We keep hearing the same thing from police bomb squads: their big robots can't get down a train or bus aisle, and the small ones can't lift anything. I'd like us to build a tracked bomb disposal robot for that gap, driven by radio, with cameras and an arm. It should inspect a suspect object, carry it away or aim a disruptor at it. Please keep it under 500 mm wide and 1.1 m long with the arm stowed, and under 90 kg, because four officers have to lift it into a van.

The arm should reach at least 1.6 m from its base and hold 8 kg at full stretch straight ahead. Close in, at 0.6 m, it should lift 20 kg. It has to grip anything from a wire to a 100 mm pipe. Squads will fit two disruptor barrels of 32 mm diameter and their own MIL-STD-1913 accessories. It should drive at 5 km/h, climb stairs of up to 40 degrees and work for two hours on a charge, in rain and dust and at up to 40 °C. If the radio link drops or somebody hits the stop, the arm must stay where it is with its load.

We'd sell about 40 a year. I want the build cost under €40,000 each, and at 40 a year I can't justify much tooling. How you make it and who supplies it is up to you.

---

**A long arm on a narrow base**

The aisle sets the width and the arm sets nearly everything else. I make the hull 210 mm wide with a 70 mm track on each side. The tracks measure 440 mm across, and the idler screws' heads bring that to 444 mm.

The worst load case is 8 kg with the arm level. The links are 370, 465 and 490 mm long, and the grip lies 399 mm beyond the wrist. The shoulder is 65 mm ahead of the turret axis, so the reach is 1,789 mm.

A two-link arm would save one joint. For the same length each link would be about 660 mm, and folded back from the shoulder at 32° above level it would end about 355 mm behind the middle of the tracks. With three links the elbow stows only 109 mm behind the middle, ahead of the mast at 256 mm.

The idlers touch the ground 403 mm ahead of the middle. I estimate that the stretched, loaded robot has its centre of mass about 50 mm behind them. To the side there are only 220 mm to the track's edge, so 8 kg is limited to about 1 m there. Outriggers would cure this, but they need floor that an aisle doesn't have. Instead the computer weighs the load by joint current and stops a move that leaves less than 30 mm.

**Holding 8 kg at the shoulder**

The payload asks 8 × 9.81 × 1.724 = 135 Nm. The arm, an estimated 16.2 kg centred 0.84 m out, adds 133 Nm. The shoulder therefore holds 268 Nm, the elbow about 185, the upper elbow 105 and the wrist 36.

Worm gears would lock by themselves, but they sit beside the axis and have play: 0.1° at the shoulder moves the claw 3 mm. I choose hollow strain-wave units of 160:1 with their own cross-roller bearings, each with a frameless motor behind it.

- Size 32 at turret, shoulder and elbow: 2.5 × 160 × 0.7 = 280 Nm from the motor, rated 270.
- Size 25 at the upper elbow: 123 Nm, rated 115.
- Size 20 at the wrist: 56 Nm, rated 52.

The size 32 gear is listed at 178 Nm at 2,000 rpm. At 530 rpm the same life allows (2000/530)^⅓ = 1.557 times that, or 277 Nm.

Eight M8 screws on a 60 mm circle join the lower arm to the shoulder. At 268 Nm each carries 1.1 kN in shear, which friction can hold: at 0.15 it takes 7.4 kN of preload, or 108 MPa under each head, and 6061 yields at about 276. Each link is a milled 6061 channel with 3 mm walls, closed to a box by a 2 mm screwed cover.

**Two motors in a 194 mm hull**

Each track gearmotor is 160 mm long, so two won't fit end to end across the hull. They lie one above the other, and each drives its sprocket shaft by chain, 13 to 19 teeth. A 500 W motor gives 1.19 × 17 × 19/13 × 0.9 = 26.6 Nm per track. On a 40° slope, 79 kg asks 79 × 9.81 × 0.64 × 0.082 / 2 = 20 Nm before friction.

The rubber track has aramid cords and 39 inner lugs, which enter ten pockets in an acetal sprocket. A die spring pushes the idler with 12 × 80 = 960 N. Backing off its jack screw frees enough track to change it. The road wheels are turned acetal. Their bearings are pressed in 0.1 mm tight, because at 40 °C acetal outgrows steel by about 0.055 mm on 28 mm.

**A claw for wires and pipes**

A screw pushes a bronze crosshead, and two pairs of links swing the fingers. With 2,100 N on the crosshead, each finger sees 58.8 Nm about its pivot; over 194 mm that is 303 N at the pads, with the claw shut. Two pads then hold 20 kg if friction reaches 0.33. Wet pads leave no reserve, so anything over 10 kg must hang from a hook whose bar lies in the jaws' vees; the hook has to be designed and tested. The padded tips open to about 155 mm and meet before the crosshead stops, so a wire is held too. The M8 thread locks itself.

**Seeing, aiming and wiring**

The mast stands at the deck's right edge, and the whole radio box pans on top of it with the zoom camera. Four more cameras sit on hull, turret, hand and disruptor mount. The barrel clamps are bored 32.1 mm. In each, one dowel in a round hole takes the recoil and a second in a slot keeps the aim. Three standard rails take accessories.

One twisted ten-wire bus, 5.2 mm thick, runs from joint to joint through 8 mm bores, so no loop of it hangs outside to catch. Of the arm's joints only the claw's roll is endless, and it has a slip ring. Short jacketed leads to the cameras leave through glands.

The left track motor's sleeved lead runs along the right wall, past the rims of its pockets. Worn through there, it could short and burn. Two tie mounts hold it 4 mm off the wall, and the pocket between them starts 16 mm above it. The lead still needs inspection for wear. The right motor's lead passes the left wall's pockets in the same way and is still loose, so it could short and burn too. It needs two such mounts, and the pocket between them must start as high as on the right.

**Power, and what happens in a stop**

Two 12 V, 18 Ah lead blocks weigh 10.6 kg. Lithium would be much lighter, but the mass limit allows lead and the cost aim favours it. Emptied in two hours they give about 320 Wh, against a mean draw of 160 W.

The stop button, the key and the computer's output lie in series with the relay that feeds the arm's brakes. Any of them opening closes the brakes. At the shoulder, 3.2 × 160 = 512 Nm stands against 268. The smaller brakes give 1.5 × 160 = 240 Nm, against 105 at the upper elbow and 36 at the wrist.

**Making forty a year**

The cost aim rules out castings and moulded covers. The hull is laser-cut 5052 sheet, folded and welded. Links, hand housing and turret are milled from plate, and shafts and wheels are turned. The five joints share one cartridge design in three sizes. The track is the one piece that needs a mould of its own. Motors, reducers, bearings, chains, cameras, radio and switches are bought.

**Putting it together and opening it again**

The welded hull takes drive shafts, motors and chains first, then the electronics tray and deck. Running gear and tracks follow. The arm is built from the turret outward, each link with its cartridge and circuit board already inside, and the mast goes on last. In service the battery pack lifts out by two straps under a clamped lid. The chains are tensioned from outside, through slots in the hull walls.

**Check against the brief**

- Width: met, 444 mm. Length: met, 927 mm, or 936 mm with the idlers fully out.
- Mass: met. The budget is 71 kg; adding up the pieces gives nearer 79 kg, so the first robot must be weighed. Four grips share it, about 20 kg to each officer.
- Reach: met, 1.79 m.
- 8 kg at full stretch ahead: to be tested. The shoulder uses 268 of 270 Nm, and the tipping margin is an estimate.
- 20 kg at 0.6 m: missed until there is a hook. Its bar's diameter, a stirrup that clears the finger tips and its proof load have to be worked out. With the hand level the load alone asks 78 Nm of a wrist rated 52. With the hand hanging and the forearm steep the joints should hold it, which is to be tested. The brief doesn't ask for a level hand, so anything over 10 kg must be lifted with it hanging. At the floor the load is then 0.535 m ahead of the shoulder, 0.7 m ahead of the elbow and 0.3 m ahead of the upper elbow. With the arm's own share taken as at full stretch, they hold 105 + 133 = 238, 137 + 79 = 216 and 59 + 35 = 94 Nm, against 270, 270 and 115.
- Wire to 100 mm pipe: met. The full grip force is to be tested: the screw needs 1.74 Nm at a thread friction of 0.15, which the 30 W gearmotor has still to show.
- 32 mm barrels and MIL-STD-1913 accessories: met for fit. The recoil on clamps and arm is to be tested.
- 5 km/h: not shown. The rated 4,000 rpm gives 4000/17 × 13/19 × 0.515 m × 60/1000 = 4.97 km/h. The level asks less torque and should allow more, but 6 km/h takes about 4,800 rpm. The motor's curve at a drained battery's voltage has to confirm 5 km/h, or the chain's ratio must change.
- 40° stairs: to be tested. The torque is there, but the idler's axle is only 64 mm up, so the cleats must climb the first riser by grip.
- Two hours: to be tested; the estimate leaves no reserve.
- Rain, dust and 40 °C: to be tested. Joints and covers are sealed.
- Arm holds in a stop: met at turret, shoulder, elbows and wrist by brakes, and at the claw by its thread. Missed at the claw's roll, which has only gear friction. An off-centre load could turn it, so the roll gearmotor needs a spring-applied brake. For the roll's rated 10 Nm that must hold 10 / (246 × 48/18) = 0.015 Nm at the motor. Its room behind the motor, and its switch and two wires on the hand's board, have to be worked out. Its weight must fit the shoulder's last 2 Nm, which rest on an estimate, so the arm must be weighed with the brake in it. If the radio link drops, the computer has to open its output; this isn't shown yet and must be programmed and tested.
- €40,000: not costed; every piece has to be priced before release. Lead batteries, one cartridge design and almost no tooling serve it.

There is one more weak spot, and it stays open. The front bogies stand 10° nose up and rock only 3°, so their leading wheels carry nothing on level ground. The load this puts on the trailing wheels and idlers has to be worked out; if it is too much, the bogies' tilt and stops must change.

**Still open**

The model below doesn't have these changes yet:

- Roll brake, hook, and the right motor lead's tie mounts with the higher pocket: each holds up the release.

design.py (build123d, millimetres) builds the pieces and their assembly, and ends with product, the parts list, where each made piece names the folder of its shop programs. Its other words: bodies: what moves as one, the first standing still; joins: how the copies of a body hold; joints: a tree, each at 0 in the pose drawn; stops: copies that meet at the end of a range; loops: pins that close a linkage; couples: gears, screws, belts and cables; rolls: how it runs on the floor; springs: their two ends; order: each copy with the way it comes from, and how far; show: about six seconds of the product at work; along: threaded on before the wire is fixed; bends: pressed aside as the other moves; yearly: how many are made in a year; spec: the ratings, loads, sizes and flows of such a product; drives: what moves each axis; tools: tool points with their payload; harnesses: wires and cables with their ends, holds and runs, cut to length. Part 1 of 5:

FILE: design.py
"""Tracked bomb disposal robot. x forward, y left, z up; millimetres and degrees."""

from collections import namedtuple
from math import acos, atan2, cos, degrees, dist, pi, radians, sin, tan

from build123d import *


def polar(r, angle, centre=(0, 0)):
    return (centre[0] + r * cos(radians(angle)), centre[1] + r * sin(radians(angle)))


def ring(d, count, first=0):
    return [polar(d / 2, first + 360 * k / count) for k in range(count)]


def corners(dx, dy, x=0, y=0):
    return [(x + i * dx, y + j * dy) for i in (-1, 1) for j in (-1, 1)]


def both_sides(half):
    return half + [(x, -y) for x, y in half[::-1]]


def moved(points, centre, angle=0):
    return [polar(y, angle + 90, polar(x, angle, centre)) for x, y in points]


def heading(a, b):
    return degrees(atan2(b[1] - a[1], b[0] - a[0]))


# Fits: bearing bores M7, or N7 where they locate a drive shaft; shafts k6
SLIP, PRESS, PIN_FIT, CLAMP_PLAY, K6, M7, N7, LEAD_IN = 0.04, 0.03, 0.02, 0.1, 0.01, 0.01, 0.02, 0.5
ACETAL_PRESS = 0.1  # keeps the wheels' bearings tight when the acetal is warm
DOWEL_FLOAT, DOWEL_DEPTH = 1, 9  # one dowel stands in a reamed hole, the other floats in a slot that points at it
EDGE_BREAK = 0.3  # on the cut edges of deck, hull walls, side plates, guards and link covers, which are too long to tumble; not drawn
CLEAR = {3: 3.4, 4: 4.5, 5: 5.5, 6: 6.6, 8: 9, 10: 10.5}
PITCH = {3: 0.5, 4: 0.7, 5: 0.8, 6: 1, 8: 1.25, 10: 1.5, 12: 1.75, 16: 1.5, 22: 1}
CAP_HEAD = {3: 5.5, 4: 7, 5: 8.5, 6: 10, 8: 13}
BEARINGS = {6001: (12, 28, 8), 6004: (20, 42, 12), 6803: (17, 26, 5), 6805: (25, 37, 7), 6807: (35, 47, 7)}

# Covers lie on EPDM of 40 Shore A, the battery lid on closed-cell foam: each as cut, then as squeezed
GASKET_SHEET, GASKET_T, FOAM_SHEET, FOAM_T = 1.5, 1.2, 3, 2
# Carriers, slot covers, plinth, reducers, turntable, heat sink, link covers, drums, hand nose, yokes and head cover go on metal to metal,
# each on an unbroken land, with an anaerobic flange sealant that is not drawn

# Hull
HULL_HALF, HULL_WALL, BELLY_T, DECK_T = 105, 8, 3, 5
INSIDE_HALF = HULL_HALF - HULL_WALL
TAIL_X, BROW_X, NOSE_X, CHIN, FLOOR_Z, DECK_Z, SLOPE = -412, -320, 345, 45, 50, 215, 25
RIM_Z = DECK_Z - DECK_T - GASKET_T
TAIL_Z = RIM_Z - (BROW_X - TAIL_X) * tan(radians(SLOPE))
BELLY_PATH = [(TAIL_X, TAIL_Z), (TAIL_X, FLOOR_Z), (NOSE_X - CHIN, FLOOR_Z), (NOSE_X, FLOOR_Z + CHIN), (NOSE_X, RIM_Z)]
RIM_PATH = [(TAIL_X, TAIL_Z), (BROW_X, RIM_Z), (NOSE_X, RIM_Z)]
HULL_R = 7
# Pockets in the walls' inner faces, from x to x and z to z. Ribs stay at the side plates' bolts, and lands for welds, screws, drives, cushions and ties
WALL_SKIN, POCKET_R, BAY_LOW, BAY_HIGH = 2.5, 10, FLOOR_Z + 10, RIM_Z - 18
WALL_POCKETS = {-1: [(-326, -280, BAY_LOW, 124), (-294, -194, 140, BAY_HIGH), (-188, -162, BAY_LOW, 172), (-138, -57, 130, 156), (-33, 58, BAY_LOW, 152),
                     (82, 166, BAY_LOW, 164), (172, 256, BAY_LOW, BAY_HIGH), (262, 300, BAY_LOW + 2, 154)],
                1: [(-326, -218, BAY_LOW, 124), (-212, -162, BAY_LOW, BAY_HIGH), (-138, -57, 103, BAY_HIGH), (-33, 58, BAY_LOW, 186),
                    (82, 166, BAY_LOW, BAY_HIGH), (172, 256, BAY_LOW, BAY_HIGH), (262, 300, BAY_LOW + 2, 154)]}
DECK_SCREW_X, SLOPE_SCREW_S = [-210, -150, -30, 40, 90, 150, 210, 280, 333], [14, 84]
PANEL_T, PANEL_SCREWS = 3, corners(40, 91, 50)
PANEL_EDGES, PANEL_WINDOW = (3, 97, -96.5, 96.5), [(11, 86), (88, 86)]
CONTROLS = {"Stop button": (72, -12), "Isolator": (46, -70), "Tether socket": (27, -34), "Key switch": (50, 66)}
EYES = [(-82, 150), (82, 150)]
DRIVE_CAMERA_Z = 160
VENT_AT = (0, 195)  # evens out the pressure; the pack is charged outside the robot, through its own plug
BATTERY, BATTERY_X, BATTERY_TRAY_T = (181, 77, 167), -88, 2  # 12 V 18 Ah block
STRAP_X, STRAP_W, STRAP_T, STRAP_SLACK, TRAY_HALF, PLUG_ROOM, HATCH_HALF = 50, 25, 1, 3, 92, 28, 81  # blocks 2 mm oversize go in
BATTERY_Z = FLOOR_Z + BELLY_T + BATTERY_TRAY_T + STRAP_T
TERMINAL, MAIN_FUSE_H, LINK_BAR_T, RING_T = (80, 10, 143), 13, 2, 1.5
HATCH_X, HATCH_L = BATTERY_X - PLUG_ROOM / 2, 2 * TRAY_HALF + PLUG_ROOM
LID, LID_ROOF, LATCH_SCREWS = (HATCH_L + 26, 184, 17), 4, [(-8, 0), (8, 0)]
LID_HANDLE_SCREWS = [(-50, 0), (50, 0)]
EDGE_Y = HULL_HALF - HULL_WALL / 2
REAR_HANDLE, FRONT_HANDLE = [(-304, 135), (-312, 185), (-324, 255), (-412, 257)], [(290, 166), (311, 188), (428, 310)]
HANDLE_T, GRIP_L = 8, 102
BEAM_W, BEAM_H, BEAM_SCREW_Z, INSERT_D = 14, 26, [190, 201], 11

# Electronics bay
TRAY_Z, TRAY_T, MOUNT_H, TRAY_MOUNTS = 65, 4, 12, corners(130, 76, 158)
CONTROLLER_AT, CONTACTOR_AT, COMPUTER_AT = (95, 0), (172, -52), (215, 60)
FUSE_HOLDERS = {"Board fuse": ((31, 0), 0), "Arm breaker": ((240, 12), -90)}
CONTROLLER_SCREWS, CONTACTOR_SCREWS, COMPUTER_SCREWS, FUSE_SCREWS = corners(40, 61), [(0, -26), (0, 26)], [(-56, 0), (56, 0)], [(0, -28), (0, 28)]
POWER_BOARD_AT, TURRET_BOARD_AT = (240, -44), (232, 0)  # the turret's board hangs under the deck, so one plug parts deck and hull
BOARDS = {"Power board": (80, 56), "Joint board": (80, 40), "Twin board": (64, 40)}
BOARD_T, BOARD_LIFT, BOARD_EDGE = 1.6, 6, 4
CONTROLLER_STUDS, CONTACTOR_STUDS, FUSE_STUDS = [(-20, -12), (-20, 12)], [(0, -12), (0, 12)], [(0, -16), (0, 16)]
LEAD_D, TRUNK_D, TIE_MOUNT_H, BUS_ANGLE = 4.4, 5, 4, 165
WALL_TIE_ROWS = {"plus": (-1, [(-185, 180), (-55, 180), (70, 140)]), "signal": (-1, [(-200, 198), (-55, 198), (96, 172)]), "minus": (-1, [(-125, 164), (-10, 160)]),
                 "phases": (-1, [(-150, 110), (-45, 110)])}
MOTOR_TIE_Y, MOTOR_TIE_ANGLE = [-67, -81], 140  # on the upper track motor's tail, where the two sleeved plus leads pass

# Tracks
TRACK_Y, TRACK_W, BELT_T, CLEAT_H, LUG_H, LUG_W, LUGS = 185, 70, 8, 6, 12, 18, 39
CORD_T = 1
TREAD = BELT_T + CLEAT_H
SPROCKET_R, ROLLER_R, IDLER_R, WHEEL_R, WHEEL_W, IDLER_W, GROOVE_W = 78, 34, 50, 36, 49.6, 40, 22
SPROCKET, FRONT_ROLLER, IDLER = (-368, SPROCKET_R + TREAD), (240, 197), (403, IDLER_R + TREAD)
TRAVEL_A_TURN = round(pi * (2 * SPROCKET_R + BELT_T))
TRACK_WHEELS = [(SPROCKET, SPROCKET_R), (IDLER, IDLER_R), (FRONT_ROLLER, ROLLER_R)]
TOP_RUN = heading(SPROCKET, FRONT_ROLLER) + degrees(acos((SPROCKET_R - ROLLER_R) / dist(SPROCKET, FRONT_ROLLER))) - 90
REAR_ROLLER = moved([(175, SPROCKET_R - ROLLER_R)], SPROCKET, TOP_RUN)[0]
PLATE_Y, PLATE_T, GUARD_OFF, GUARD_T = 135, 8, 60, 4
PLATE_FACE = PLATE_Y + PLATE_T
PLATE_BOLT, GUARD_BOLTS = (-150, 150), [(-45, 128), (70, 165)]
BOGIE_HALF, BOGIE_DROP, FRONT_TILT, ROCKER_T, BOGIE_W, STOP_R = 80, 36, 10, 16.8, 59.6, 24
FRONT_PIVOT_Z = WHEEL_R + TREAD - moved([(-BOGIE_HALF, -BOGIE_DROP)], (0, 0), FRONT_TILT)[0][1]
# The ground holds the front bogie on its stop, so that its trailing wheel carries weight.
Bogie = namedtuple("Bogie", "piece pivot tilt low high")
BOGIES = {"rear": Bogie("Bogie", (-133, WHEEL_R + TREAD + BOGIE_DROP), 0, -10, 10), "front": Bogie("Front bogie", (168, FRONT_PIVOT_Z), FRONT_TILT, 0, 3)}
AXLE_D, AXLE_BORE, AXLE_L, AXLE_BOSS, SHIM_T, END_PLAY = 12, 12.1, 50, 8, 1, 0.2  # ISO 7379 shoulder screws
SLEEVE_D, PIVOT_BORE, BOGIE_SLEEVE_L, BUSH_L, STOP_PIN_D = 16, 18, 60, 15, 8
ROLLER_SLEEVE_L = END_PLAY + ROCKER_T + AXLE_BOSS

# Tensioner: the spring pushes with 960 N. The jack screw sets it, follows a track that is 0.9 % long, and backed off by 36 it lets the idler
# go back 24 by hand: that frees 45 of the loop, and the lugs need 37 to pass the sprocket's rim.
TENSION_ANGLE, FORK_BACK, RECOIL, TAKE_UP = -26, 72, 16, 10
BLOCK_FRONT, BLOCK_L, BLOCK_HALF, BLOCK_WEB, BLOCK_FOOT = 98, 104, 11, 24, 14
GUIDE_HALF, GUIDE_D, GUIDE_BORE, GUIDE_DEPTH = 25, 12, 14, 15
GUIDE_L = GUIDE_DEPTH + BLOCK_FRONT - FORK_BACK + BLOCK_L + TAKE_UP
SPRING_D, SPRING_L, SPRING_POCKET, SEAT_T = 32, 64, 3, 4
BLOCK_AT = polar(-BLOCK_FRONT, TENSION_ANGLE, IDLER)
BLOCK_BOLT, BLOCK_SCREW, BLOCK_DOWELS = (-13, 23), (-92, 23), [(-30, 23), (-75, 23)]
FRAME_BOLTS = [PLATE_BOLT, *moved([BLOCK_BOLT], BLOCK_AT, TENSION_ANGLE), *GUARD_BOLTS]
LOUVRES = [(108 + 20 * k, 175) for k in range(4)] + [(-132 + 18 * k, 155) for k in range(3)]
SPROCKET_HALF_W, SPROCKET_POCKETS, HUB_D, HUB_BOLTS = 24, 10, 50, ring(70, 5, 90)

# Track drives: 06B chain
CHAIN_PITCH, CHAIN_Y, PINION_TEETH, CHAIN_WHEEL_TEETH, MOTOR_FACE_Y = 9.525, 88, 13, 19, 68
CHAIN_CENTRES, CHAIN_TAKE_UP, SLOT_COVER_T = 132.8, 3, 3  # 44 links are taut at 133; slots in the wall take up 1.4 % of wear, from outside
CHAIN_ANGLE = {-1: 2, 1: 35}
MOTOR_SHAFT_D, MOTOR_KEY_TOP, CHAIN_HUB_L, CHAIN_SET_Z = 12, 7.5, 12, -7.5  # the key drives the pinion; a set screw on it keeps the hub at the shoulder
CARRIER_SCREWS, BRACKET_SCREWS, DRIVE_MOTOR_SCREWS = ring(64, 4, 45), corners(8, 32), ring(52, 4, 45)
SHAFT_Y, SHAFT_L, SHAFT_END_D, KEYS = 78, 120, 18, [(10, 18), (101, 28)]  # DIN 6885 keys 6 x 6: middle, length
BEARING_SPAN, CARRIER_L, HUB_WASHER_T, SHAFT_PASSAGE = 31, 54, 1.5, 38

# Arm: lengths between axes, and directions from the forward horizontal
TURRET_X, PLINTH_Z, TABLE_T, JOINT_GAP = 140, 244, 10, 2
LOWER_L, MIDDLE_L, FOREARM_L = 370, 465, 490
LOWER_ANGLE, MIDDLE_ANGLE, FOREARM_ANGLE, HAND_ANGLE = 148, 2, 159, -17
SHOULDER = (205, 330)
ELBOW = polar(LOWER_L, LOWER_ANGLE, SHOULDER)
UPPER_ELBOW = polar(MIDDLE_L, MIDDLE_ANGLE, ELBOW)
WRIST = polar(FOREARM_L, FOREARM_ANGLE, UPPER_ELBOW)
ARM_Y = 15
BEAM_X, PLINTH_SCREW_Y, PLINTH_HEAD_ROOM = [-65, 126], 61, 9  # from the turret's axis
PLINTH_BOLTS, PLINTH_SCREWS = both_sides([(x, PLINTH_SCREW_Y) for x in BEAM_X]), both_sides([(45, PLINTH_SCREW_Y)])

# Joint cartridges by strain-wave size: high-torque cup sets of 110, 85 and 70 across in cases without a flange
# Their 178, 87 and 52 N m hold at 2000 rpm. At the 530 rpm or less of these joints the same life allows 1.55 times that,
# up to the gears' limits for mean torque of 281, 140 and 64 N m. The motors give 2.5, 1.1 and 0.5 N m, times 160 x 0.7.
Size = namedtuple("Size", "case length pilot output case_m case_count out_m out_circle stator stack brake kg motor_kg")
SIZES = {32: Size(114, 48, 88, 80, 5, 8, 8, 60, 85, 28, 70, 1.9, 0.55),
         25: Size(86, 42, 65, 58, 4, 8, 6, 42, 60, 28, 50, 1.0, 0.3),
         20: Size(74, 38, 56, 50, 3, 8, 4, 34, 50, 20, 50, 0.6, 0.14)}
HOUSING_WALL, ROTOR_SEAT, ROTOR_END, ROTOR_BORE, TUBE_D, TUBE_WALL = 3, 19.5, 16, 12, 10, 1
ENCODER_D, BRAKE_L, ENCODER_L, SHIELD_T, BRAKE_SCREWS = 50, 12, 6, 5, ring(42, 3)

# Links: x from root to head, z from the floor to the cover
LINK_FLOOR, LINK_WEB, LINK_WALL, COVER_T, ROOT_D, CAP_T, FLUTES, FLUTE_R, DRUM_FOOT, DRUM_END = 6, 2.5, 3, 2, 100, 8, 16, 6.5, 8, 2
Link = namedtuple("Link", "length depth root head lower upper screws board")
LINKS = {"Lower arm": Link(LOWER_L, 59, 32, 32, [(0, -30), (110, -14), (LOWER_L, -32)], [(LOWER_L, 28), (80, 84), (-12, 70), (-40, 28)], [80, 150, 220, 285], ((215, 18), -6)),
         "Middle link": Link(MIDDLE_L, 51, 32, 25, [(0, -30), (216, -76), (MIDDLE_L, -30)], [(MIDDLE_L, 30), (216, -16), (0, 30)], [72, 135, 195, 255, 390], ((322, -26.5), 10.5)),
         "Forearm": Link(FOREARM_L, 47, 25, 20, [(0, -29), (FOREARM_L, -29)], [(FOREARM_L, 29), (0, 29)], [70, 145, 220, 295, 365], ((358, 0), 0))}
BUFFER_X, FOREARM_GLAND_AT, HUB_OPENING, CAP_SCREW_R, SCREW_BOSS_R = 10, (295, 0), 76, ROOT_D / 2 - 3.5, 3.25
BUFFER_H = 12  # low enough to pass over the plinth, which it meets just beyond the shoulder's range
DISRUPTOR_PORT_AT = (255, 0)
CAP_COVER_SCREW = [polar(CAP_SCREW_R, 15)]  # over the open channel, so it is tapped in the cover
WEB_ENDS = {"Lower arm": 172, "Middle link": 277, "Forearm": 316}
LINK_TIES = {"Lower arm": [((70, 4), 5)], "Middle link": [((62, -12), -12), ((216, -46), 0)], "Forearm": [((60, 0), 0), ((200, 0), 0)]}

# Shoulder housing: origin on the shoulder axis
CASE_DEPTH, SHOULDER_COVER_DEPTH, CASE_WALL, LUG_T = 58, 69, 4, 12
CABLE_BUSH_D, CABLE_BUSH_AT = 13, (ARM_Y - JOINT_GAP / 2, TURRET_X - SHOULDER[0])
CASE_BOTTOM, CASE_REAR, CASE_FRONT = PLINTH_Z + JOINT_GAP + TABLE_T - SHOULDER[1], -105, 63
CASE_OUTLINE = [(CASE_REAR, CASE_BOTTOM), (CASE_FRONT, CASE_BOTTOM), (CASE_FRONT, 55), (50, 73), (15, 73), (CASE_REAR, 22)]
CASE_SCREWS = [(-42, -68), (-62, 34), (32, -68), (57.5, 32)]
LUG_SCREWS = [(x, z) for x in (CASE_REAR - 12, CASE_FRONT + 12) for z in (12, 44)]
SHOULDER_BOARD_AT, LAMP_GLAND_AT = (-26, 36), (-46, 42)  # height, depth
SINK_SCREWS, CARRIER_REACH, LAMP_U = corners(24, 12), 26, 52
LAMP_V, LAMP_BRACKET_SCREWS, LAMP_SCREW_U = 38, [(20, 38), (42, 38)], [74, 100]
CASE_VENT_AT, CASE_RINGS = (-6, 24), [((18, -34), 44), ((-22, -42), 24)]  # on the cover: height and depth; centres and diameters
RAIL_SCREWS = [(-25, 0), (25, 0)]
RAILS = {"shoulder": ((-55, -2), 5), "Middle link": ((122, -26), -12), "hand": ((62, 6), 0)}

# Hand: x along the claw, z from the wrist's output
HAND_REAR, HAND_FRONT, HAND_HALF, HAND_DEPTH, HAND_WALL, FRONT_WALL, CLAW_Z = -48, 120, 45, 77, 3.5, 9, 38
HAND_COVER_T, HAND_SCREWS = 4, [(x, s * 41) for x in (-14, 40, 90) for s in (-1, 1)]
NOSE_L, NOSE_SCREWS = 26, [(-29, -26), (29, -26), (29, 30), (-30, 7)]
NOSE_DOWELS, GEAR_ROOM, PINION_BUSH_L = [(-30, -12), (30, 16)], 16, 6
MODULE, PINION_Z, GEAR_Z, GEAR_W, BACKLASH = 1, 18, 48, 8, 0.08
GEAR_CENTRES = MODULE * (PINION_Z + GEAR_Z) / 2
ROLL_MOTOR_AT, SMALL_MOTOR_SCREWS, SHAFT_FLAT = polar(GEAR_CENTRES, 130), ring(19, 2, 90), 2.5
SPINDLE_TAIL, GRIP_MOTOR_U, SPINDLE_NOSE, PALM_U, PALM_L, PALM_HALF, PALM_BOLT_U = 44, 156, 176, 147, 30, 22, 162
SLIP_BRACKET_U, SLIP_SCREWS, HAND_BOARD_AT = 31, [(0, -10), (0, 10)], (-12, 0)
CHEEK_T, CHEEK_SCREWS = 4, corners(8, 23.5, PALM_BOLT_U)
FINGER_PIVOT, FINGER_PIN, CROSSHEAD_PIN, FINGER_TIP, FINGER_T, CLAW_STROKE = (205, 24), (265, 44), (315, 14), 415, 14, 32
CLAW_LINK_T, LINK_PIN_L, CROSSHEAD_T, PAD_SQUEEZE = 3, 22, 12, 0.5  # the pads meet before the crosshead stops, so the claw holds a wire
# Each jaw has a flat tip and a vee behind it, which stands square when the claw is open to a 114 mm pipe.
JAW_W, PAD, GRIP_U = 36, (12, 3), 399
JAW = [(FINGER_TIP, PAD[1] - PAD_SQUEEZE), (402, PAD[1] - PAD_SQUEEZE), (389, 12.5), (373, 10.5)]
FINGER_WINDOWS = [((222, 30), (249, 39)), ((282, 47), (322, 52)), ((341, 43), (368, 25))]
CAMERA_SCREWS, CAMERA_RISE, RISER_H = corners(14, 28), 26, 15
HAND_CAMERA_U, HAND_GLAND_U = 66, 4
# Disruptor mount, from the wrist's axis: one barrel passes under the forearm, the other beside the wrist's drum
MOUNT_T, MOUNT_Z, MOUNT_CLAMPS, AIM_CAMERA_AT = 10, 77, [(96, -64), (74, 25)], (40, 92)
POST_D, MOUNT_POSTS = 16, both_sides([(-56, 30)]) + both_sides([polar(53, 35)])
POST_L = MOUNT_Z - LINKS["Forearm"].depth - COVER_T
BARREL_D, CLAMP_T, CLAMP_FOOT, CLAMP_PINCH, CLAMP_DOWELS, DOWEL_D, DOWEL_L = 32, 40, 39, [10, 30], [(-14, 0), (14, 0)], 6, 16

# Mast
MAST = (-256, -115)
FOOT_T, FOOT_SCREWS, SOCKET_SCREWS, MAST_PLUG_AT = 10, corners(20, 10, 0, 46), ring(28, 3), (-299, -28)
SOCKET_D, SOCKET_H, SOCKET_BASE, MAST_D, MAST_WALL, MAST_TOP, MAST_GLAND_Z = 54, 102, 14, 44, 4, 440, 383
COLLAR_H, COLLAR_Z, SLIT = 22, [274, 303], (70, 5)
GLAND_FLAT = (16, 1)  # the gland seals on it
BOX_Z, BOX_HALF, BOX_H, CORE_HALF, YOKE_T, BOX_WALL, BOX_FLOOR, BOX_ROOF = 452, 48, 174, 42, 8, 4, 18, 11
BOX_SCREWS = [(-30, 9), (38, 9), (-40, BOX_H - 6.5), (40, BOX_H - 6.5)]
PAN_MOTOR_AT, PAN_MOTOR_Z, PAN_BRACKET_T, PAN_BRACKET_Y = polar(GEAR_CENTRES, 45), 43, 7, [12, 35]
PAN_GEAR_Z, PAN_SCREW_Z, TILT_SET_Z = BOX_FLOOR + 1, GEAR_W + 4, 3.5
ANTENNAS = {"Short antenna": ((-22, 28), 480), "Long antenna": ((-22, -28), 620)}
RADIO_AT, RADIO_SCREWS, MAST_BOARD_AT, BOX_GLAND_AT = (-10, 95), [(0, -36), (0, 36)], (8, 134), (-5, 85)
TILT_AT, TILT_ANGLE, YOKE_R = (58, 250), -45, 20
YOKE_POCKET, YOKE_POCKET_TOP = 4.5, {-1: BOX_H - BOX_ROOF, 1: BOX_GLAND_AT[1] - 9}  # inside the box; the left one ends below gland and board
HEAD_REAR, HEAD_FRONT, HEAD_HALF, HEAD_DEPTH, HEAD_WALL, HEAD_COVER_T = -55, 65, 35, 76, 4, 5
HEAD_SCREWS, ZOOM_SCREWS, TRUNNION_L = corners(32, 31, 5), corners(17, 17), 15

CUT, ORIGIN = Mode.SUBTRACT, [(0, 0)]
FROM_FOOT = (Align.CENTER, Align.CENTER, Align.MIN)
ALONG_Y = Plane((0, 0, 0), x_dir=(0, 0, 1), z_dir=(0, 1, 0))  # its points are (z, x)
SLOPE_PLANE = Plane((TAIL_X, 0, TAIL_Z), x_dir=(cos(radians(SLOPE)), 0, sin(radians(SLOPE))), z_dir=(-sin(radians(SLOPE)), 0, cos(radians(SLOPE))))


# Features, for use inside BuildPart

def level(z):
    return Plane.XY.offset(z)


def boss(d, z0, z1, points=ORIGIN, plane=Plane.XY, mode=Mode.ADD):
    with Locations(*[plane.location * Pos(x, y, min(z0, z1)) for x, y in points]):
        Cylinder(d / 2, abs(z1 - z0), align=FROM_FOOT, mode=mode)


def holes(d, z0, z1, points=ORIGIN, plane=Plane.XY):
    boss(d, z0, z1, points, plane, CUT)


def slots(width, centres, angle, z0, z1, points, plane=Plane.XY):
    with BuildSketch(plane.offset(z0)) as plan:
        with Locations(*points):
            SlotCenterToCenter(centres, width, rotation=angle)
    extrude(plan.sketch, z1 - z0, mode=CUT)


def sink(d, depth, z, points=ORIGIN, plane=Plane.XY):
    """90 degree cones, d across at the face z; a positive depth goes toward +z."""
    with Locations(*[plane.location * Pos(x, y, z) * Rot(0 if depth > 0 else 180, 0, 0) for x, y in points]):
        Cone(d / 2, d / 2 - abs(depth), abs(depth), align=FROM_FOOT, mode=CUT)


def countersunk(m, z0, z1, points, plane=Plane.XY):
    """Holes for ISO 10642 screws with their heads at z0."""
    holes(CLEAR[m], z0, z1, points, plane)
    sink(2.24 * m, 0.62 * m * (1 if z1 > z0 else -1), z0, points, plane)


def seat(d, z0, z1, points=ORIGIN, plane=Plane.XY):
    """Bores with a lead-in at z0."""
    holes(d, z0, z1, points, plane)
    sink(d + 2 * LEAD_IN, 2 * LEAD_IN * (1 if z1 > z0 else -1), z0, points, plane)


def block(x0, x1, y0, y1, z0, z1, r=0, mode=Mode.ADD):
    with BuildSketch(level(z0)) as plan:
        with Locations(((x0 + x1) / 2, (y0 + y1) / 2)):
            RectangleRounded(x1 - x0, y1 - y0, r) if r else Rectangle(x1 - x0, y1 - y0)
    extrude(plan.sketch, z1 - z0, mode=mode)


def prism(sketch, z0, z1, mode=Mode.ADD, plane=Plane.XY):
    extrude(plane.offset(z0) * sketch, z1 - z0, dir=plane.z_dir, mode=mode)


def turned(*profile):
    """A revolve about z through (diameter, z) corners; a third number chamfers that corner."""
    spots, points = [Vector(p[0] / 2, p[1]) for p in profile], []
    for k, (p, spot) in enumerate(zip(profile, spots)):
        points += [spot + (other - spot).normalized() * p[2] for other in (spots[k - 1], spots[(k + 1) % len(spots)])] if len(p) > 2 else [spot]
    revolve(Plane.XZ * outline([(p.X, p.Y) for p in points]), Axis.Z)


# Sketches

def outline(points, r=0):
    if sum(a[0] * b[1] - b[0] * a[1] for a, b in zip(points, points[1:] + points[:1])) < 0:
        points = points[::-1]
    with BuildSketch() as plan:
        Polygon(*points, align=None)
        if r:
            fillet(plan.vertices(), r)
    return plan.sketch


def hexagon(flats):
    return outline(ring(flats / cos(pi / 6), 6))


def blended(sketch, circles, r, mode=Mode.ADD):
    """The sketch with circles (centre, radius) added or cut, blended in with the radius r."""
    with BuildSketch() as plan:
        add(sketch)
        for centre, radius in circles:
            with Locations(centre):
                Circle(radius, mode=mode)
        ends = [(e @ t, e % t) for e in plan.edges() for t in (0, 1)]
        kinks = [v for v in plan.vertices() if any(abs(dist((v.X, v.Y), c) - radius) < 1e-4 for c, radius in circles)
                 and Vector.cross(*[way for spot, way in ends if (spot - Vector(v)).length < 1e-4][:2]).length > 0.01]
        fillet(kinks, r)
    return plan.sketch


def inset(sketch, wall):
    with BuildSketch() as plan:
        add(sketch)
        offset(amount=-wall)
    return plan.sketch


def band(path, width):
    """A bar with round ends along a bent line."""
    with BuildSketch() as plan:
        with BuildLine():
            FilletPolyline(*path, radius=width)
            offset(amount=width / 2)
        make_face()
    return plan.sketch


def folded(path, radius, near, far):
    """A bent sheet's section, between two distances to the left of a path whose corners have that radius."""
    ways = [heading(a, b) for a, b in zip(path, path[1:])]
    with BuildSketch() as section:
        with BuildLine():
            for side in (near, far):
                last = polar(side, ways[0] + 90, path[0])
                for corner, a, b in zip(path[1:], ways, ways[1:]):
                    r = radius if b > a else -radius
                    centre = polar(r / cos(radians(b - a) / 2), (a + b) / 2 + 90, corner)
                    arc = [polar(side - r, way + 90, centre) for way in (a, (a + b) / 2, b)]
                    Line(last, arc[0])
                    ThreePointArc(*arc)
                    last = arc[2]
                Line(last, polar(side, ways[-1] + 90, path[-1]))
            for k in (0, -1):
                Line(polar(near, ways[k] + 90, path[k]), polar(far, ways[k] + 90, path[k]))
        make_face()
    return section.sketch


def belt_line(wheels, out):
    """The room inside a taut belt that lies `out` off the wheels (centre, radius), listed anticlockwise."""
    pairs = list(zip(wheels, wheels[1:] + wheels[:1]))
    normals = [heading(a, b) - degrees(acos((ra - rb) / dist(a, b))) for (a, ra), (b, rb) in pairs]
    with BuildSketch() as plan:
        with BuildLine():
            for k, ((a, ra), (b, rb)) in enumerate(pairs):
                CenterArc(a, ra + out, normals[k - 1], (normals[k] - normals[k - 1]) % 360)
                Line(polar(ra + out, normals[k], a), polar(rb + out, normals[k], b))
        make_face()
    return plan.sketch


def gear_outline(teeth):
    """20 degree involute teeth; one points along +x."""
    pitch_r = MODULE * teeth / 2
    base, root, tip = pitch_r * cos(radians(20)), pitch_r - 1.25 * MODULE, pitch_r + MODULE
    involute = lambda r: tan(acos(base / r)) - acos(base / r)
    half = lambda r: degrees((pi * MODULE / 2 - BACKLASH) / (2 * pitch_r) + involute(pitch_r) - involute(max(r, base)))
    radii = [max(root, base), pitch_r, tip]
    with BuildSketch() as plan:
        with BuildLine():
            for k in range(teeth):
                a = 360 * k / teeth
                for side in (-1, 1):
                    ThreePointArc(*[polar(r, a + side * half(r)) for r in radii])
                    if base > root:
                        Line(polar(root, a + side * half(root)), polar(base, a + side * half(root)))
                RadiusArc(polar(tip, a - half(tip)), polar(tip, a + half(tip)), -tip)
                Line(polar(root, a + half(root)), polar(root, a + 360 / teeth - half(root)))
        make_face()
    return plan.sketch


def board_holes(name):
    return corners(BOARDS[name][0] / 2 - BOARD_EDGE, BOARDS[name][1] / 2 - BOARD_EDGE)


# Hull

def drive_motor_at(side):
    return polar(CHAIN_CENTRES, CHAIN_ANGLE[side], SPROCKET)


def rim_screw_x():
    return DECK_SCREW_X + [BATTERY_X + x for x, _ in LATCH_SCREWS]


def beam_screws():
    return [(TURRET_X + x, z) for x in BEAM_X for z in BEAM_SCREW_Z]


def make_hull_wall(side):
    inner_face = (0, HULL_WALL - WALL_SKIN) if side < 0 else (WALL_SKIN, HULL_WALL)
    with BuildPart() as wall:
        with BuildSketch() as plan:
            add(outline(BELLY_PATH + [RIM_PATH[1]]))
            fillet([v for v in plan.vertices() if min(dist((v.X, v.Y), p) for p in RIM_PATH[::2]) > 1], HULL_R)
        extrude(amount=HULL_WALL)
        for pocket in WALL_POCKETS[side]:
            block(*pocket, *inner_face, POCKET_R, CUT)
        holes(SHAFT_PASSAGE, 0, HULL_WALL, [SPROCKET])
        holes(5, 0, HULL_WALL, moved(CARRIER_SCREWS, SPROCKET))
        slots(5.8, CHAIN_TAKE_UP, CHAIN_ANGLE[side], 0, HULL_WALL, moved(BRACKET_SCREWS, polar(CHAIN_TAKE_UP / 2, CHAIN_ANGLE[side], drive_motor_at(side)), CHAIN_ANGLE[side]))
        holes(INSERT_D, 0, HULL_WALL, FRAME_BOLTS)
        holes(CLEAR[5], 0, HULL_WALL, beam_screws())
        if side > 0:
            holes(8, 0, HULL_WALL, [VENT_AT])
        holes(6, 0, HULL_WALL, REAR_HANDLE[:2] + FRONT_HANDLE[:2])
        holes(4, RIM_Z - 14, RIM_Z, [(HULL_WALL / 2, x) for x in rim_screw_x()], ALONG_Y)
        slope = Plane((TAIL_X, TAIL_Z, 0), x_dir=(0, 0, 1), z_dir=polar(1, SLOPE + 90))
        holes(4, -14, 0, [(HULL_WALL / 2, s) for s in SLOPE_SCREW_S], slope)
    return wall.part


def make_belly():
    with BuildPart() as belly:
        prism(folded(BELLY_PATH, HULL_R, 0, BELLY_T), -INSIDE_HALF, INSIDE_HALF, plane=Plane.XZ)
        holes(CLEAR[4], FLOOR_Z, FLOOR_Z + BELLY_T, TRAY_MOUNTS)
        holes(CLEAR[6], TAIL_X, TAIL_X + BELLY_T, EYES, Plane.YZ)
        holes(22.3, NOSE_X - BELLY_T, NOSE_X, [(0, DRIVE_CAMERA_Z)], Plane.YZ)
    return belly.part


def make_deck_beam():  # carries the plinth metal to metal, past the deck's gasket
    top = DECK_Z - DECK_T
    with BuildPart() as beam:
        block(-BEAM_W / 2, BEAM_W / 2, -INSIDE_HALF, INSIDE_HALF, -BEAM_H, 0)
        holes(6, -BEAM_H, 0, both_sides([(0, PLINTH_SCREW_Y)]))
        slots(14, 34, 0, -BEAM_W / 2, BEAM_W / 2, [(y, -BEAM_H / 2) for y in (-28, 28)], Plane.YZ)
        for end in (-1, 1):
            holes(5, end * INSIDE_HALF, end * (INSIDE_HALF - 16), [(z - top, 0) for z in BEAM_SCREW_Z], ALONG_Y)
    return beam.part


def make_slot_cover():
    screws = [(x, 0) for x, _ in BRACKET_SCREWS[::2]]
    with BuildPart() as cover:
        block(-18, 18, -7, 7, 0, SLOT_COVER_T, 6)
        holes(CLEAR[5], 0, SLOT_COVER_T, screws)
    return cover.part


def battery_tray_path():
    knee = (TRAY_HALF + BATTERY_TRAY_T, 20)
    half = [(knee[0], 0), knee, polar(14, 65, knee)]
    return [(-x, z) for x, z in half[::-1]] + half


def make_battery_tray():
    with BuildPart() as tray:
        prism(folded(battery_tray_path(), 2 * BATTERY_TRAY_T, 0, BATTERY_TRAY_T), -60, 60, plane=Plane.XZ)
    return tray.part


def rim_holes():
    holes(CLEAR[4], RIM_Z, DECK_Z, [(x, s * EDGE_Y) for x in rim_screw_x() for s in (-1, 1)])
    holes(CLEAR[4], 0, GASKET_T + DECK_T, [(x, s * EDGE_Y) for x in SLOPE_SCREW_S for s in (-1, 1)], SLOPE_PLANE)


def make_deck_gasket():
    with BuildPart() as gasket:
        prism(folded(RIM_PATH, HULL_R, 0, GASKET_SHEET), -HULL_HALF, HULL_HALF, plane=Plane.XZ)
        block(BROW_X - 20, NOSE_X - 8, -INSIDE_HALF, INSIDE_HALF, TAIL_Z, DECK_Z, mode=CUT)
        prism(outline(both_sides([(8, INSIDE_HALF), (90, INSIDE_HALF)])), -1, 2, CUT, SLOPE_PLANE)
        rim_holes()
    return gasket.part


def make_deck():
    with BuildPart() as deck:
        prism(folded(RIM_PATH, HULL_R, GASKET_T, GASKET_T + DECK_T), -HULL_HALF, HULL_HALF, plane=Plane.XZ)
        rim_holes()
        block(HATCH_X - HATCH_L / 2, HATCH_X + HATCH_L / 2, -HATCH_HALF, HATCH_HALF, RIM_Z, DECK_Z, 4, CUT)
        holes(SIZES[32].case + 4, RIM_Z, DECK_Z, [(TURRET_X, 0)])
        holes(CLEAR[6], RIM_Z, DECK_Z, moved(PLINTH_BOLTS + PLINTH_SCREWS, (TURRET_X, 0)))
        holes(3, RIM_Z, DECK_Z, moved(board_holes("Joint board"), TURRET_BOARD_AT, 90))
        holes(5, RIM_Z, DECK_Z, moved(FOOT_SCREWS, MAST))
        holes(16.3, RIM_Z, DECK_Z, [MAST_PLUG_AT])
        prism(outline(both_sides(PANEL_WINDOW), 8), 0, 8, CUT, SLOPE_PLANE)
        holes(4, 0, 8, PANEL_SCREWS, SLOPE_PLANE)
    return deck.part


def make_panel_gasket():
    with BuildPart() as gasket:
        block(*PANEL_EDGES, 0, GASKET_SHEET, 5)
        prism(outline(both_sides(PANEL_WINDOW), 8), 0, GASKET_SHEET, CUT)
        holes(CLEAR[4], 0, GASKET_SHEET, PANEL_SCREWS)
    return gasket.part


def make_switch_panel():
    with BuildPart() as panel:
        block(*PANEL_EDGES, 0, PANEL_T, 5)
        holes(22.3, 0, PANEL_T, CONTROLS.values())  # IEC 60947-5-1 panel holes
        holes(CLEAR[4], 0, PANEL_T, PANEL_SCREWS)
    return panel.part


def make_battery_lid():
    x, y, h = LID[0] / 2, LID[1] / 2, LID[2]
    with BuildPart() as lid:
        block(-x, x, -y, y, FOAM_T, h, 14)
        chamfer(lid.edges().group_by(Axis.Z)[-1], 2)
        block(-HATCH_L / 2, HATCH_L / 2, 5 - y, y - 5, 0, h - LID_ROOF, 11, CUT)
        countersunk(5, h - LID_ROOF, h, LID_HANDLE_SCREWS)
    return lid.part


def make_lid_gasket():  # the clamps seat on the deck, which sets its squeeze
    x, y, room = LID[0] / 2, LID[1] / 2, HATCH_L / 2 + 1
    with BuildPart() as gasket:
        block(-x, x, -y, y, 0, FOAM_SHEET, 14)
        block(-room, room, 7 - y, y - 7, 0, FOAM_SHEET, 7, CUT)
    return gasket.part


def make_battery_pad():  # the lid squeezes it to 5 mm
    with BuildPart() as pad:
        block(-35, 35, -72, 72, -8, 0, 6)
    return pad.part


def make_battery_cushion():
    with BuildPart() as cushion:
        block(-35, 35, -20, 20, 0, INSIDE_HALF - BATTERY[1], 6)
    return cushion.part


def make_lid_clamp():
    with BuildPart() as clamp:
        block(-15, 15, -20, 6, 0, LID[2] + 6, 3)
        block(-15, 15, -20, -8.5, 0, LID[2], mode=CUT)
        holes(CLEAR[4], 0, LID[2] + 6, LATCH_SCREWS)
    return clamp.part


def make_rear_handle_arm():
    with BuildPart() as arm:
        prism(blended(band(REAR_HANDLE, 24), [(REAR_HANDLE[2], 14)], 6), 0, HANDLE_T)
        holes(CLEAR[6], 0, HANDLE_T, REAR_HANDLE[:2])
        holes(CLEAR[8], 0, HANDLE_T, REAR_HANDLE[2:])
    return arm.part


def make_front_handle_arm():
    with BuildPart() as arm:
        prism(belt_line([(FRONT_HANDLE[0], 16), (FRONT_HANDLE[2], 13)], 0), 0, HANDLE_T)
        holes(CLEAR[6], 0, HANDLE_T, FRONT_HANDLE[:2])
        holes(CLEAR[8], 0, HANDLE_T, FRONT_HANDLE[2:])
    return arm.part


def make_grip():
    with BuildPart() as grip:
        turned((0, 0), (24, 0, 1), (24, GRIP_L - 14), (34, GRIP_L - 9), (34, GRIP_L, 2), (0, GRIP_L))
        holes(8, 0, 22)
        holes(16, GRIP_L - 60, GRIP_L)
    return grip.part


def make_cross_bar():
    with BuildPart() as bar:
        boss(20, -HULL_HALF, HULL_HALF)
        for end in (-1, 1):
            holes(8, end * HULL_HALF, end * (HULL_HALF - 22))
    return bar.part


# Running gear: z points outward

def stop_pin_at(bogie):
    return polar(STOP_R, 90 + bogie.tilt + (bogie.low + bogie.high) / 2, bogie.pivot)


def make_side_plate():
    with BuildPart() as plate:
        prism(outline([(-165, 64), (195, 76), (316, 100), (332, 138), (262, 220), (215, 218), (-225, 172), (-225, 125)], 14), 0, PLATE_T)
        for window in ([(-100, 80), (130, 88), (130, 142), (40, 142), (-25, 106), (-100, 106)], [(-128, 128), (-68, 128), (-40, 152), (45, 158), (45, 186), (-128, 167)],
                       [(95, 158), (192, 152), (205, 202), (95, 191)], [(200, 92), (268, 104), (200, 138)]):
            prism(outline(window, 8), 0, PLATE_T, CUT)
        holes(CLEAR[8], 0, PLATE_T, FRAME_BOLTS + moved([BLOCK_SCREW], BLOCK_AT, TENSION_ANGLE))
        holes(CLEAR[10], 0, PLATE_T, [bogie.pivot for bogie in BOGIES.values()])
        holes(AXLE_D, 0, PLATE_T, [REAR_ROLLER, FRONT_ROLLER])
        holes(STOP_PIN_D - PIN_FIT, 0, PLATE_T, [stop_pin_at(bogie) for bogie in BOGIES.values()] + moved(BLOCK_DOWELS, BLOCK_AT, TENSION_ANGLE))
    return plate.part


def make_side_guard():
    with BuildPart() as guard:
        prism(outline([(-156, 133), (-96, 133), (-82, 106), (38, 110), (75, 138), (186, 153), (186, 202), (62, 200), (-146, 177)], 10), 0, GUARD_T)
        holes(CLEAR[8], 0, GUARD_T, GUARD_BOLTS)
        slots(7, 27, 62, 0, GUARD_T, LOUVRES)
    return guard.part


def make_spacer(length):
    with BuildPart() as spacer:
        turned((CLEAR[8], 0), (22, 0, LEAD_IN), (22, length, LEAD_IN), (CLEAR[8], length))
    return spacer.part


def make_bogie_sleeve():  # an M10 screw clamps it to the side plate, so its face carries the moment
    with BuildPart() as sleeve:
        turned((CLEAR[10], 0), (SLEEVE_D - SLIP, 0, 0.3), (SLEEVE_D - SLIP, BOGIE_SLEEVE_L, 0.3), (CLEAR[10], BOGIE_SLEEVE_L))
    return sleeve.part


def make_roller_sleeve():
    with BuildPart() as sleeve:
        turned((AXLE_BORE, 0), (24, 0, LEAD_IN), (24, ROLLER_SLEEVE_L, LEAD_IN), (AXLE_BORE, ROLLER_SLEEVE_L))
    return sleeve.part


def cleat_stations():
    """Along the cords, with y pointing into the loop; a lug stands at every second one."""
    cord = belt_line(TRACK_WHEELS, BELT_T / 2).wire()
    start = cord.param_at_point(polar(SPROCKET_R + BELT_T / 2, 180, SPROCKET))
    turn = 0 if (cord % start).Y < 0 else 180
    spots = [(start + k / (2 * LUGS)) % 1 for k in range(2 * LUGS)]
    return [Location(cord @ t, (0, 0, heading((0, 0), tuple(cord % t)) + turn)) for t in spots]


def make_track_cords():  # the mould holds its edges, and the rubber keys through it under each lug
    with BuildPart() as ply:
        with BuildSketch():
            add(belt_line(TRACK_WHEELS, (BELT_T + CORD_T) / 2))
            add(belt_line(TRACK_WHEELS, (BELT_T - CORD_T) / 2), mode=CUT)
        extrude(amount=TRACK_W / 2, both=True)
        with Locations(*cleat_stations()[::2]):
            Box(8, 3 * CORD_T, 8, mode=CUT)
    return ply.part


def make_track():
    stations = cleat_stations()
    cleat = outline([(-8, -2), (-4, -BELT_T / 2 - CLEAT_H), (4, -BELT_T / 2 - CLEAT_H), (8, -2)])
    lug = outline([(-11, 2), (11, 2), (5, BELT_T / 2 + LUG_H), (-5, BELT_T / 2 + LUG_H)])
    with BuildPart() as track:
        with BuildSketch():
            add(belt_line(TRACK_WHEELS, BELT_T))
            add(belt_line(TRACK_WHEELS, 0), mode=CUT)
            with Locations(*stations):
                add(cleat)
        extrude(amount=TRACK_W / 2, both=True)
        with BuildSketch():
            with Locations(*stations[::2]):
                add(lug)
        extrude(amount=LUG_W / 2, both=True)
        add(make_track_cords(), mode=CUT)
    return track.part


def make_bogie(end):
    axles, swing = [(-BOGIE_HALF, -BOGIE_DROP), (BOGIE_HALF, -BOGIE_DROP)], (BOGIES[end].high - BOGIES[end].low) / 2
    with BuildPart() as bogie:
        prism(outline([(-98, -30), (-86, -55), (-30, -40), (30, -40), (86, -55), (98, -30), (44, 12), (24, 37), (-24, 37), (-44, 12)], 12), 0, ROCKER_T)
        prism(outline(ring(76, 6), 6), ROCKER_T, BOGIE_W)
        boss(22, ROCKER_T, ROCKER_T + AXLE_BOSS, axles)
        seat(PIVOT_BORE, BOGIE_W, 0)
        holes(AXLE_D, ROCKER_T - 1, ROCKER_T + AXLE_BOSS, axles)  # the axle's shoulder bears here, and its head clamps the inner rings
        holes(10, 0, ROCKER_T, axles)
        with BuildSketch():
            SlotArc(Edge.make_circle(STOP_R, start_angle=90 - swing, end_angle=90 + swing), STOP_PIN_D + 0.2)  # takes the stop pin
        extrude(amount=9, mode=CUT)
        with BuildSketch():
            SlotArc(Edge.make_circle(20, start_angle=150, end_angle=390), 17)  # lightening
        extrude(amount=BOGIE_W - 5, mode=CUT)
        for side in (-1, 1):
            slots(24, 15, -28 * side, 0, ROCKER_T - 4, [(52 * side, -21)])
    return bogie.part


def grooved_rim(radius, z0, z1):
    """The rim of a wheel that straddles the track's lugs."""
    d, root, middle = 2 * radius, 2 * (radius - LUG_H - 2), (z0 + z1) / 2
    return [(d, z0, 2), (d, middle - GROOVE_W / 2), (root, middle - GROOVE_W / 2), (root, middle + GROOVE_W / 2), (d, middle + GROOVE_W / 2), (d, z1, 2)]


def make_wheel(radius, width, first):
    """Two 6001 bearings, the first of them `first` inside the inner face."""
    outer, low, high = BEARINGS[6001][1] - ACETAL_PRESS, first + BEARINGS[6001][2], first + IDLER_W - BEARINGS[6001][2]
    with BuildPart() as wheel:
        turned((24, low), (outer, low), (outer, 0, LEAD_IN), *grooved_rim(radius, 0, width), (outer, width, LEAD_IN), (outer, high), (24, high))
    return wheel.part


def make_road_wheel():
    return make_wheel(WHEEL_R, WHEEL_W, AXLE_BOSS + SHIM_T - END_PLAY)


def make_top_roller():
    return make_wheel(ROLLER_R, WHEEL_W, AXLE_BOSS + SHIM_T - END_PLAY)


def make_idler():
    return make_wheel(IDLER_R, IDLER_W, 0)


def make_idler_fork():
    gap, top = IDLER_W / 2 + SHIM_T, GUIDE_HALF + 10
    with BuildPart() as fork:
        block(-FORK_BACK, 0, -14, 14, -gap - 16, top)
        boss(28, -gap - 16, top)
        prism(outline([(-IDLER_R - 5, -gap), (30, -gap), (30, gap), (-IDLER_R - 5, gap)], 6.5), -15, 15, CUT, Plane.XZ)
        block(-IDLER_R + 4, 30, -15, 15, AXLE_L - gap, top, mode=CUT)
        seat(AXLE_BORE, AXLE_L - gap, gap)
        holes(10, -gap - 16, -gap)
        seat(GUIDE_D - PIN_FIT, -FORK_BACK, GUIDE_DEPTH + 1 - FORK_BACK, [(0, -GUIDE_HALF), (0, GUIDE_HALF)], Plane.YZ)
        holes(SPRING_D, -FORK_BACK, SPRING_POCKET - FORK_BACK, plane=Plane.YZ)
    return fork.part

def make_tension_block(side):
    middle = TRACK_Y - PLATE_FACE
    with BuildPart() as guide:
        block(-BLOCK_L, 0, -BLOCK_HALF, BLOCK_HALF, 0, middle + GUIDE_HALF + 10)
        block(-BLOCK_L, 0, 0, BLOCK_BOLT[1] + 10, 0, BLOCK_FOOT)
        prism(outline([(BLOCK_WEB - BLOCK_L, middle - SPRING_D / 2), (20, middle - SPRING_D / 2), (20, middle + SPRING_D / 2), (BLOCK_WEB - BLOCK_L, middle + SPRING_D / 2)], 3.2), -15, 15, CUT, Plane.XZ)
        seat(GUIDE_BORE, 0, -BLOCK_L, [(0, middle - GUIDE_HALF), (0, middle + GUIDE_HALF)], Plane.YZ)
        holes(8, -BLOCK_L, BLOCK_WEB - BLOCK_L, [(0, middle)], Plane.YZ)
        holes(CLEAR[8], 0, BLOCK_FOOT, [BLOCK_BOLT])
        holes(8, 0, BLOCK_FOOT, [BLOCK_SCREW])
        seat(STOP_PIN_D + PIN_FIT, 0, BLOCK_FOOT, BLOCK_DOWELS[:1])
        slots(STOP_PIN_D + SLIP, DOWEL_FLOAT, 0, 0, BLOCK_FOOT, BLOCK_DOWELS[1:])
        if side > 0:
            mirror(about=Plane.XZ, mode=Mode.REPLACE)
    return guide.part


def make_spring_seat():  # its pilot stops the fork's recoil short of the spring's limit
    pilot = SPRING_L - RECOIL
    with BuildPart() as spring_seat:
        turned((0, -pilot), (16, -pilot, 2), (16, 0), (SPRING_D - 3, 0), (SPRING_D - 3, 2 * SEAT_T, 2), (8.5, 2 * SEAT_T), (8.5, SEAT_T), (0, SEAT_T))
    return spring_seat.part


def make_sprocket_half():
    with BuildPart() as half:
        boss(2 * SPROCKET_R, 0, SPROCKET_HALF_W)
        holes(24, 0, GROOVE_W / 2, ring(2 * SPROCKET_R - 6, SPROCKET_POCKETS))
        with BuildSketch(level(SPROCKET_HALF_W)):
            Circle(SPROCKET_R - 9)
            Circle(46, mode=CUT)
        extrude(amount=-8, mode=CUT)
        seat(HUB_D, SPROCKET_HALF_W, 0)
        holes(CLEAR[5], 0, SPROCKET_HALF_W, HUB_BOLTS)
    return half.part


def make_sprocket_hub():
    w = SPROCKET_HALF_W
    with BuildPart() as hub:
        turned((SHAFT_END_D, -w, LEAD_IN), (HUB_D - SLIP, -w, 1), (HUB_D - SLIP, w), (90, w), (90, w + 10, 1), (84, w + 10), (82, w + 5), (40, w + 5, 2), (40, 14), (SHAFT_END_D, 14))
        block(0, SHAFT_END_D / 2 + 2.8, -3, 3, -w, 14, mode=CUT)  # DIN 6885 keyway
        holes(CLEAR[5], w, w + 5, HUB_BOLTS)
    return hub.part


def make_drive_shaft():
    end, journal = SHAFT_END_D - SLIP / 2, BEARINGS[6004][0] + K6
    inner, outer = HULL_HALF - SHAFT_Y + BEARINGS[6004][2], HULL_HALF - SHAFT_Y + BEARING_SPAN
    shoulder = TRACK_Y - SPROCKET_HALF_W - HUB_WASHER_T - SHAFT_Y
    with BuildPart() as shaft:
        turned((0, 0), (end, 0, LEAD_IN), (end, 20), (journal, 20, 0.3), (journal, inner), (24, inner), (24, outer), (journal, outer),
               (journal, shoulder, 0.3), (end, shoulder), (end, SHAFT_L, LEAD_IN), (0, SHAFT_L))
        holes(6, 0, 18)
        holes(6, SHAFT_L - 18, SHAFT_L)
        with BuildSketch(Plane.YZ.offset(SHAFT_END_D / 2 - 3.5)):
            for z, length in KEYS:
                with Locations((0, z)):
                    SlotOverall(length, 6, rotation=90)
        extrude(amount=6, mode=CUT)
    return shaft.part


def make_bearing_carrier():
    bore, depth = BEARINGS[6004][1] - N7, BEARING_SPAN + BEARINGS[6004][2]
    with BuildPart() as carrier:
        turned((bore, 0, LEAD_IN), (76, 0, LEAD_IN), (76, 8, 1), (52, 8), (52, CARRIER_L, 2), (26, CARRIER_L), (26, CARRIER_L - 2), (35, CARRIER_L - 2),
               (35, depth, LEAD_IN), (bore, depth))
        holes(CLEAR[5], 0, 8, CARRIER_SCREWS)
    return carrier.part


def make_motor_bracket():
    height = INSIDE_HALF - MOTOR_FACE_Y
    with BuildPart() as bracket:
        boss(78, 0, height)
        block(-40, 40, -27.5, 27.5, 6, height, mode=CUT)
        seat(40, 0, 6)
        holes(CLEAR[5], 0, 6, DRIVE_MOTOR_SCREWS)
        holes(5, height - 17, height, BRACKET_SCREWS)
    return bracket.part


# Joint cartridges: z runs from the output toward the motor

def case_screws(size):
    s = SIZES[size]
    return ring((s.case + s.pilot) / 2 + 1, s.case_count, 180 / s.case_count)


def output_screws(size):
    return ring(SIZES[size].out_circle, 8, 22.5)


def tie_screws(size):
    return ring(SIZES[size].stator + 11, 4, 45)


def housing_length(size):
    return SIZES[size].stack + 10


def cartridge_length(size):
    return SIZES[size].length + housing_length(size) + SHIELD_T + BRAKE_L + ENCODER_L + 1


def reducer_seat(size, centre=(0, 0)):
    seat(SIZES[size].pilot, LINK_FLOOR, 0, [centre])
    countersunk(SIZES[size].case_m, 0, LINK_FLOOR, moved(case_screws(size), centre))


def make_motor_housing(size):
    s, length, bearing = SIZES[size], housing_length(size), BEARINGS[6803][1] - M7
    outside = s.stator + 2 * HOUSING_WALL
    with BuildPart() as housing:
        turned((23, -2), (s.output - SLIP, -2, LEAD_IN), (s.output - SLIP, 0), (outside, 0), (outside, length), (s.stator, length, LEAD_IN), (s.stator, 7),
               (s.stator - 4, 7), (s.stator - 4, 6), (bearing, 6, LEAD_IN), (bearing, 1), (23, 1))
        holes(8, -outside / 2, 2 - s.stator / 2, [(0, length - 8)], Plane.YZ)  # the phase leads leave here
    return housing.part


def make_rotor_shaft(size):
    length, journal = housing_length(size), BEARINGS[6803][0] + K6
    with BuildPart() as shaft:
        turned((ROTOR_BORE, -18), (ROTOR_END + PRESS, -18, LEAD_IN), (ROTOR_END + PRESS, -4), (journal, -4), (journal, 6), (ROTOR_SEAT - SLIP, 6), (ROTOR_SEAT - SLIP, 7),
               (ROTOR_SEAT + 1.5, 7), (ROTOR_SEAT + 1.5, 9), (ROTOR_SEAT - SLIP, 9), (ROTOR_SEAT - SLIP, length - 2, 0.3),
               (journal, length - 2), (journal, length + 6), (ROTOR_END - SLIP, length + 6), (ROTOR_END - SLIP, length + 20, LEAD_IN), (ROTOR_BORE, length + 20))
    return shaft.part


def make_end_shield(size):
    s = SIZES[size]
    with BuildPart() as shield:
        with BuildSketch(mode=Mode.PRIVATE) as disc:
            Circle(s.stator / 2 + HOUSING_WALL)
        prism(blended(disc.sketch, [(p, 3.5) for p in tie_screws(size)], 5.5), 0, SHIELD_T)
        boss(s.stator - 0.1, -2, 0)
        seat(BEARINGS[6803][1] - M7, -2, 3)
        holes(23, 3, SHIELD_T)
        holes(CLEAR[3], 0, SHIELD_T, tie_screws(size))
        holes(3, -2, SHIELD_T, BRAKE_SCREWS)
    return shield.part


def make_cable_tube(size):
    with BuildPart() as tube:
        boss(TUBE_D, 0, cartridge_length(size))
        holes(TUBE_D - 2 * TUBE_WALL, 0, cartridge_length(size))
    return tube.part


# Turret

def make_plinth():
    depth = PLINTH_Z - DECK_Z
    with BuildPart() as plinth:
        block(-74, 138, -72, 72, 0, depth, 8)
        chamfer(plinth.edges().group_by(Axis.Z)[0], 2)
        holes(SIZES[32].case + 2, LINK_FLOOR, depth)
        prism(outline(both_sides([(64, 22), (53, 40), (53, 66), (116, 66), (116, 52), (130, 44)]), 8.5), 4, depth, CUT)
        reducer_seat(32)
        holes(6, depth - 18, depth, PLINTH_SCREWS)
        holes(CLEAR[6], 0, depth, PLINTH_BOLTS)
        holes(11, 0, PLINTH_HEAD_ROOM, PLINTH_BOLTS)
    return plinth.part


def lug_screws_on_table():
    return [(SHOULDER[0] - TURRET_X + x, ARM_Y - JOINT_GAP / 2 - z) for x, z in LUG_SCREWS]


def make_turntable():
    with BuildPart() as table:
        prism(blended(outline([(0, -48), (148, -48), (148, 14), (0, 14)], 8), [((0, 0), 70)], 12), 0, TABLE_T)
        seat(20, 0, TABLE_T)
        countersunk(SIZES[32].out_m, TABLE_T, 0, output_screws(32))
        holes(6, 0, TABLE_T, lug_screws_on_table())
    return table.part
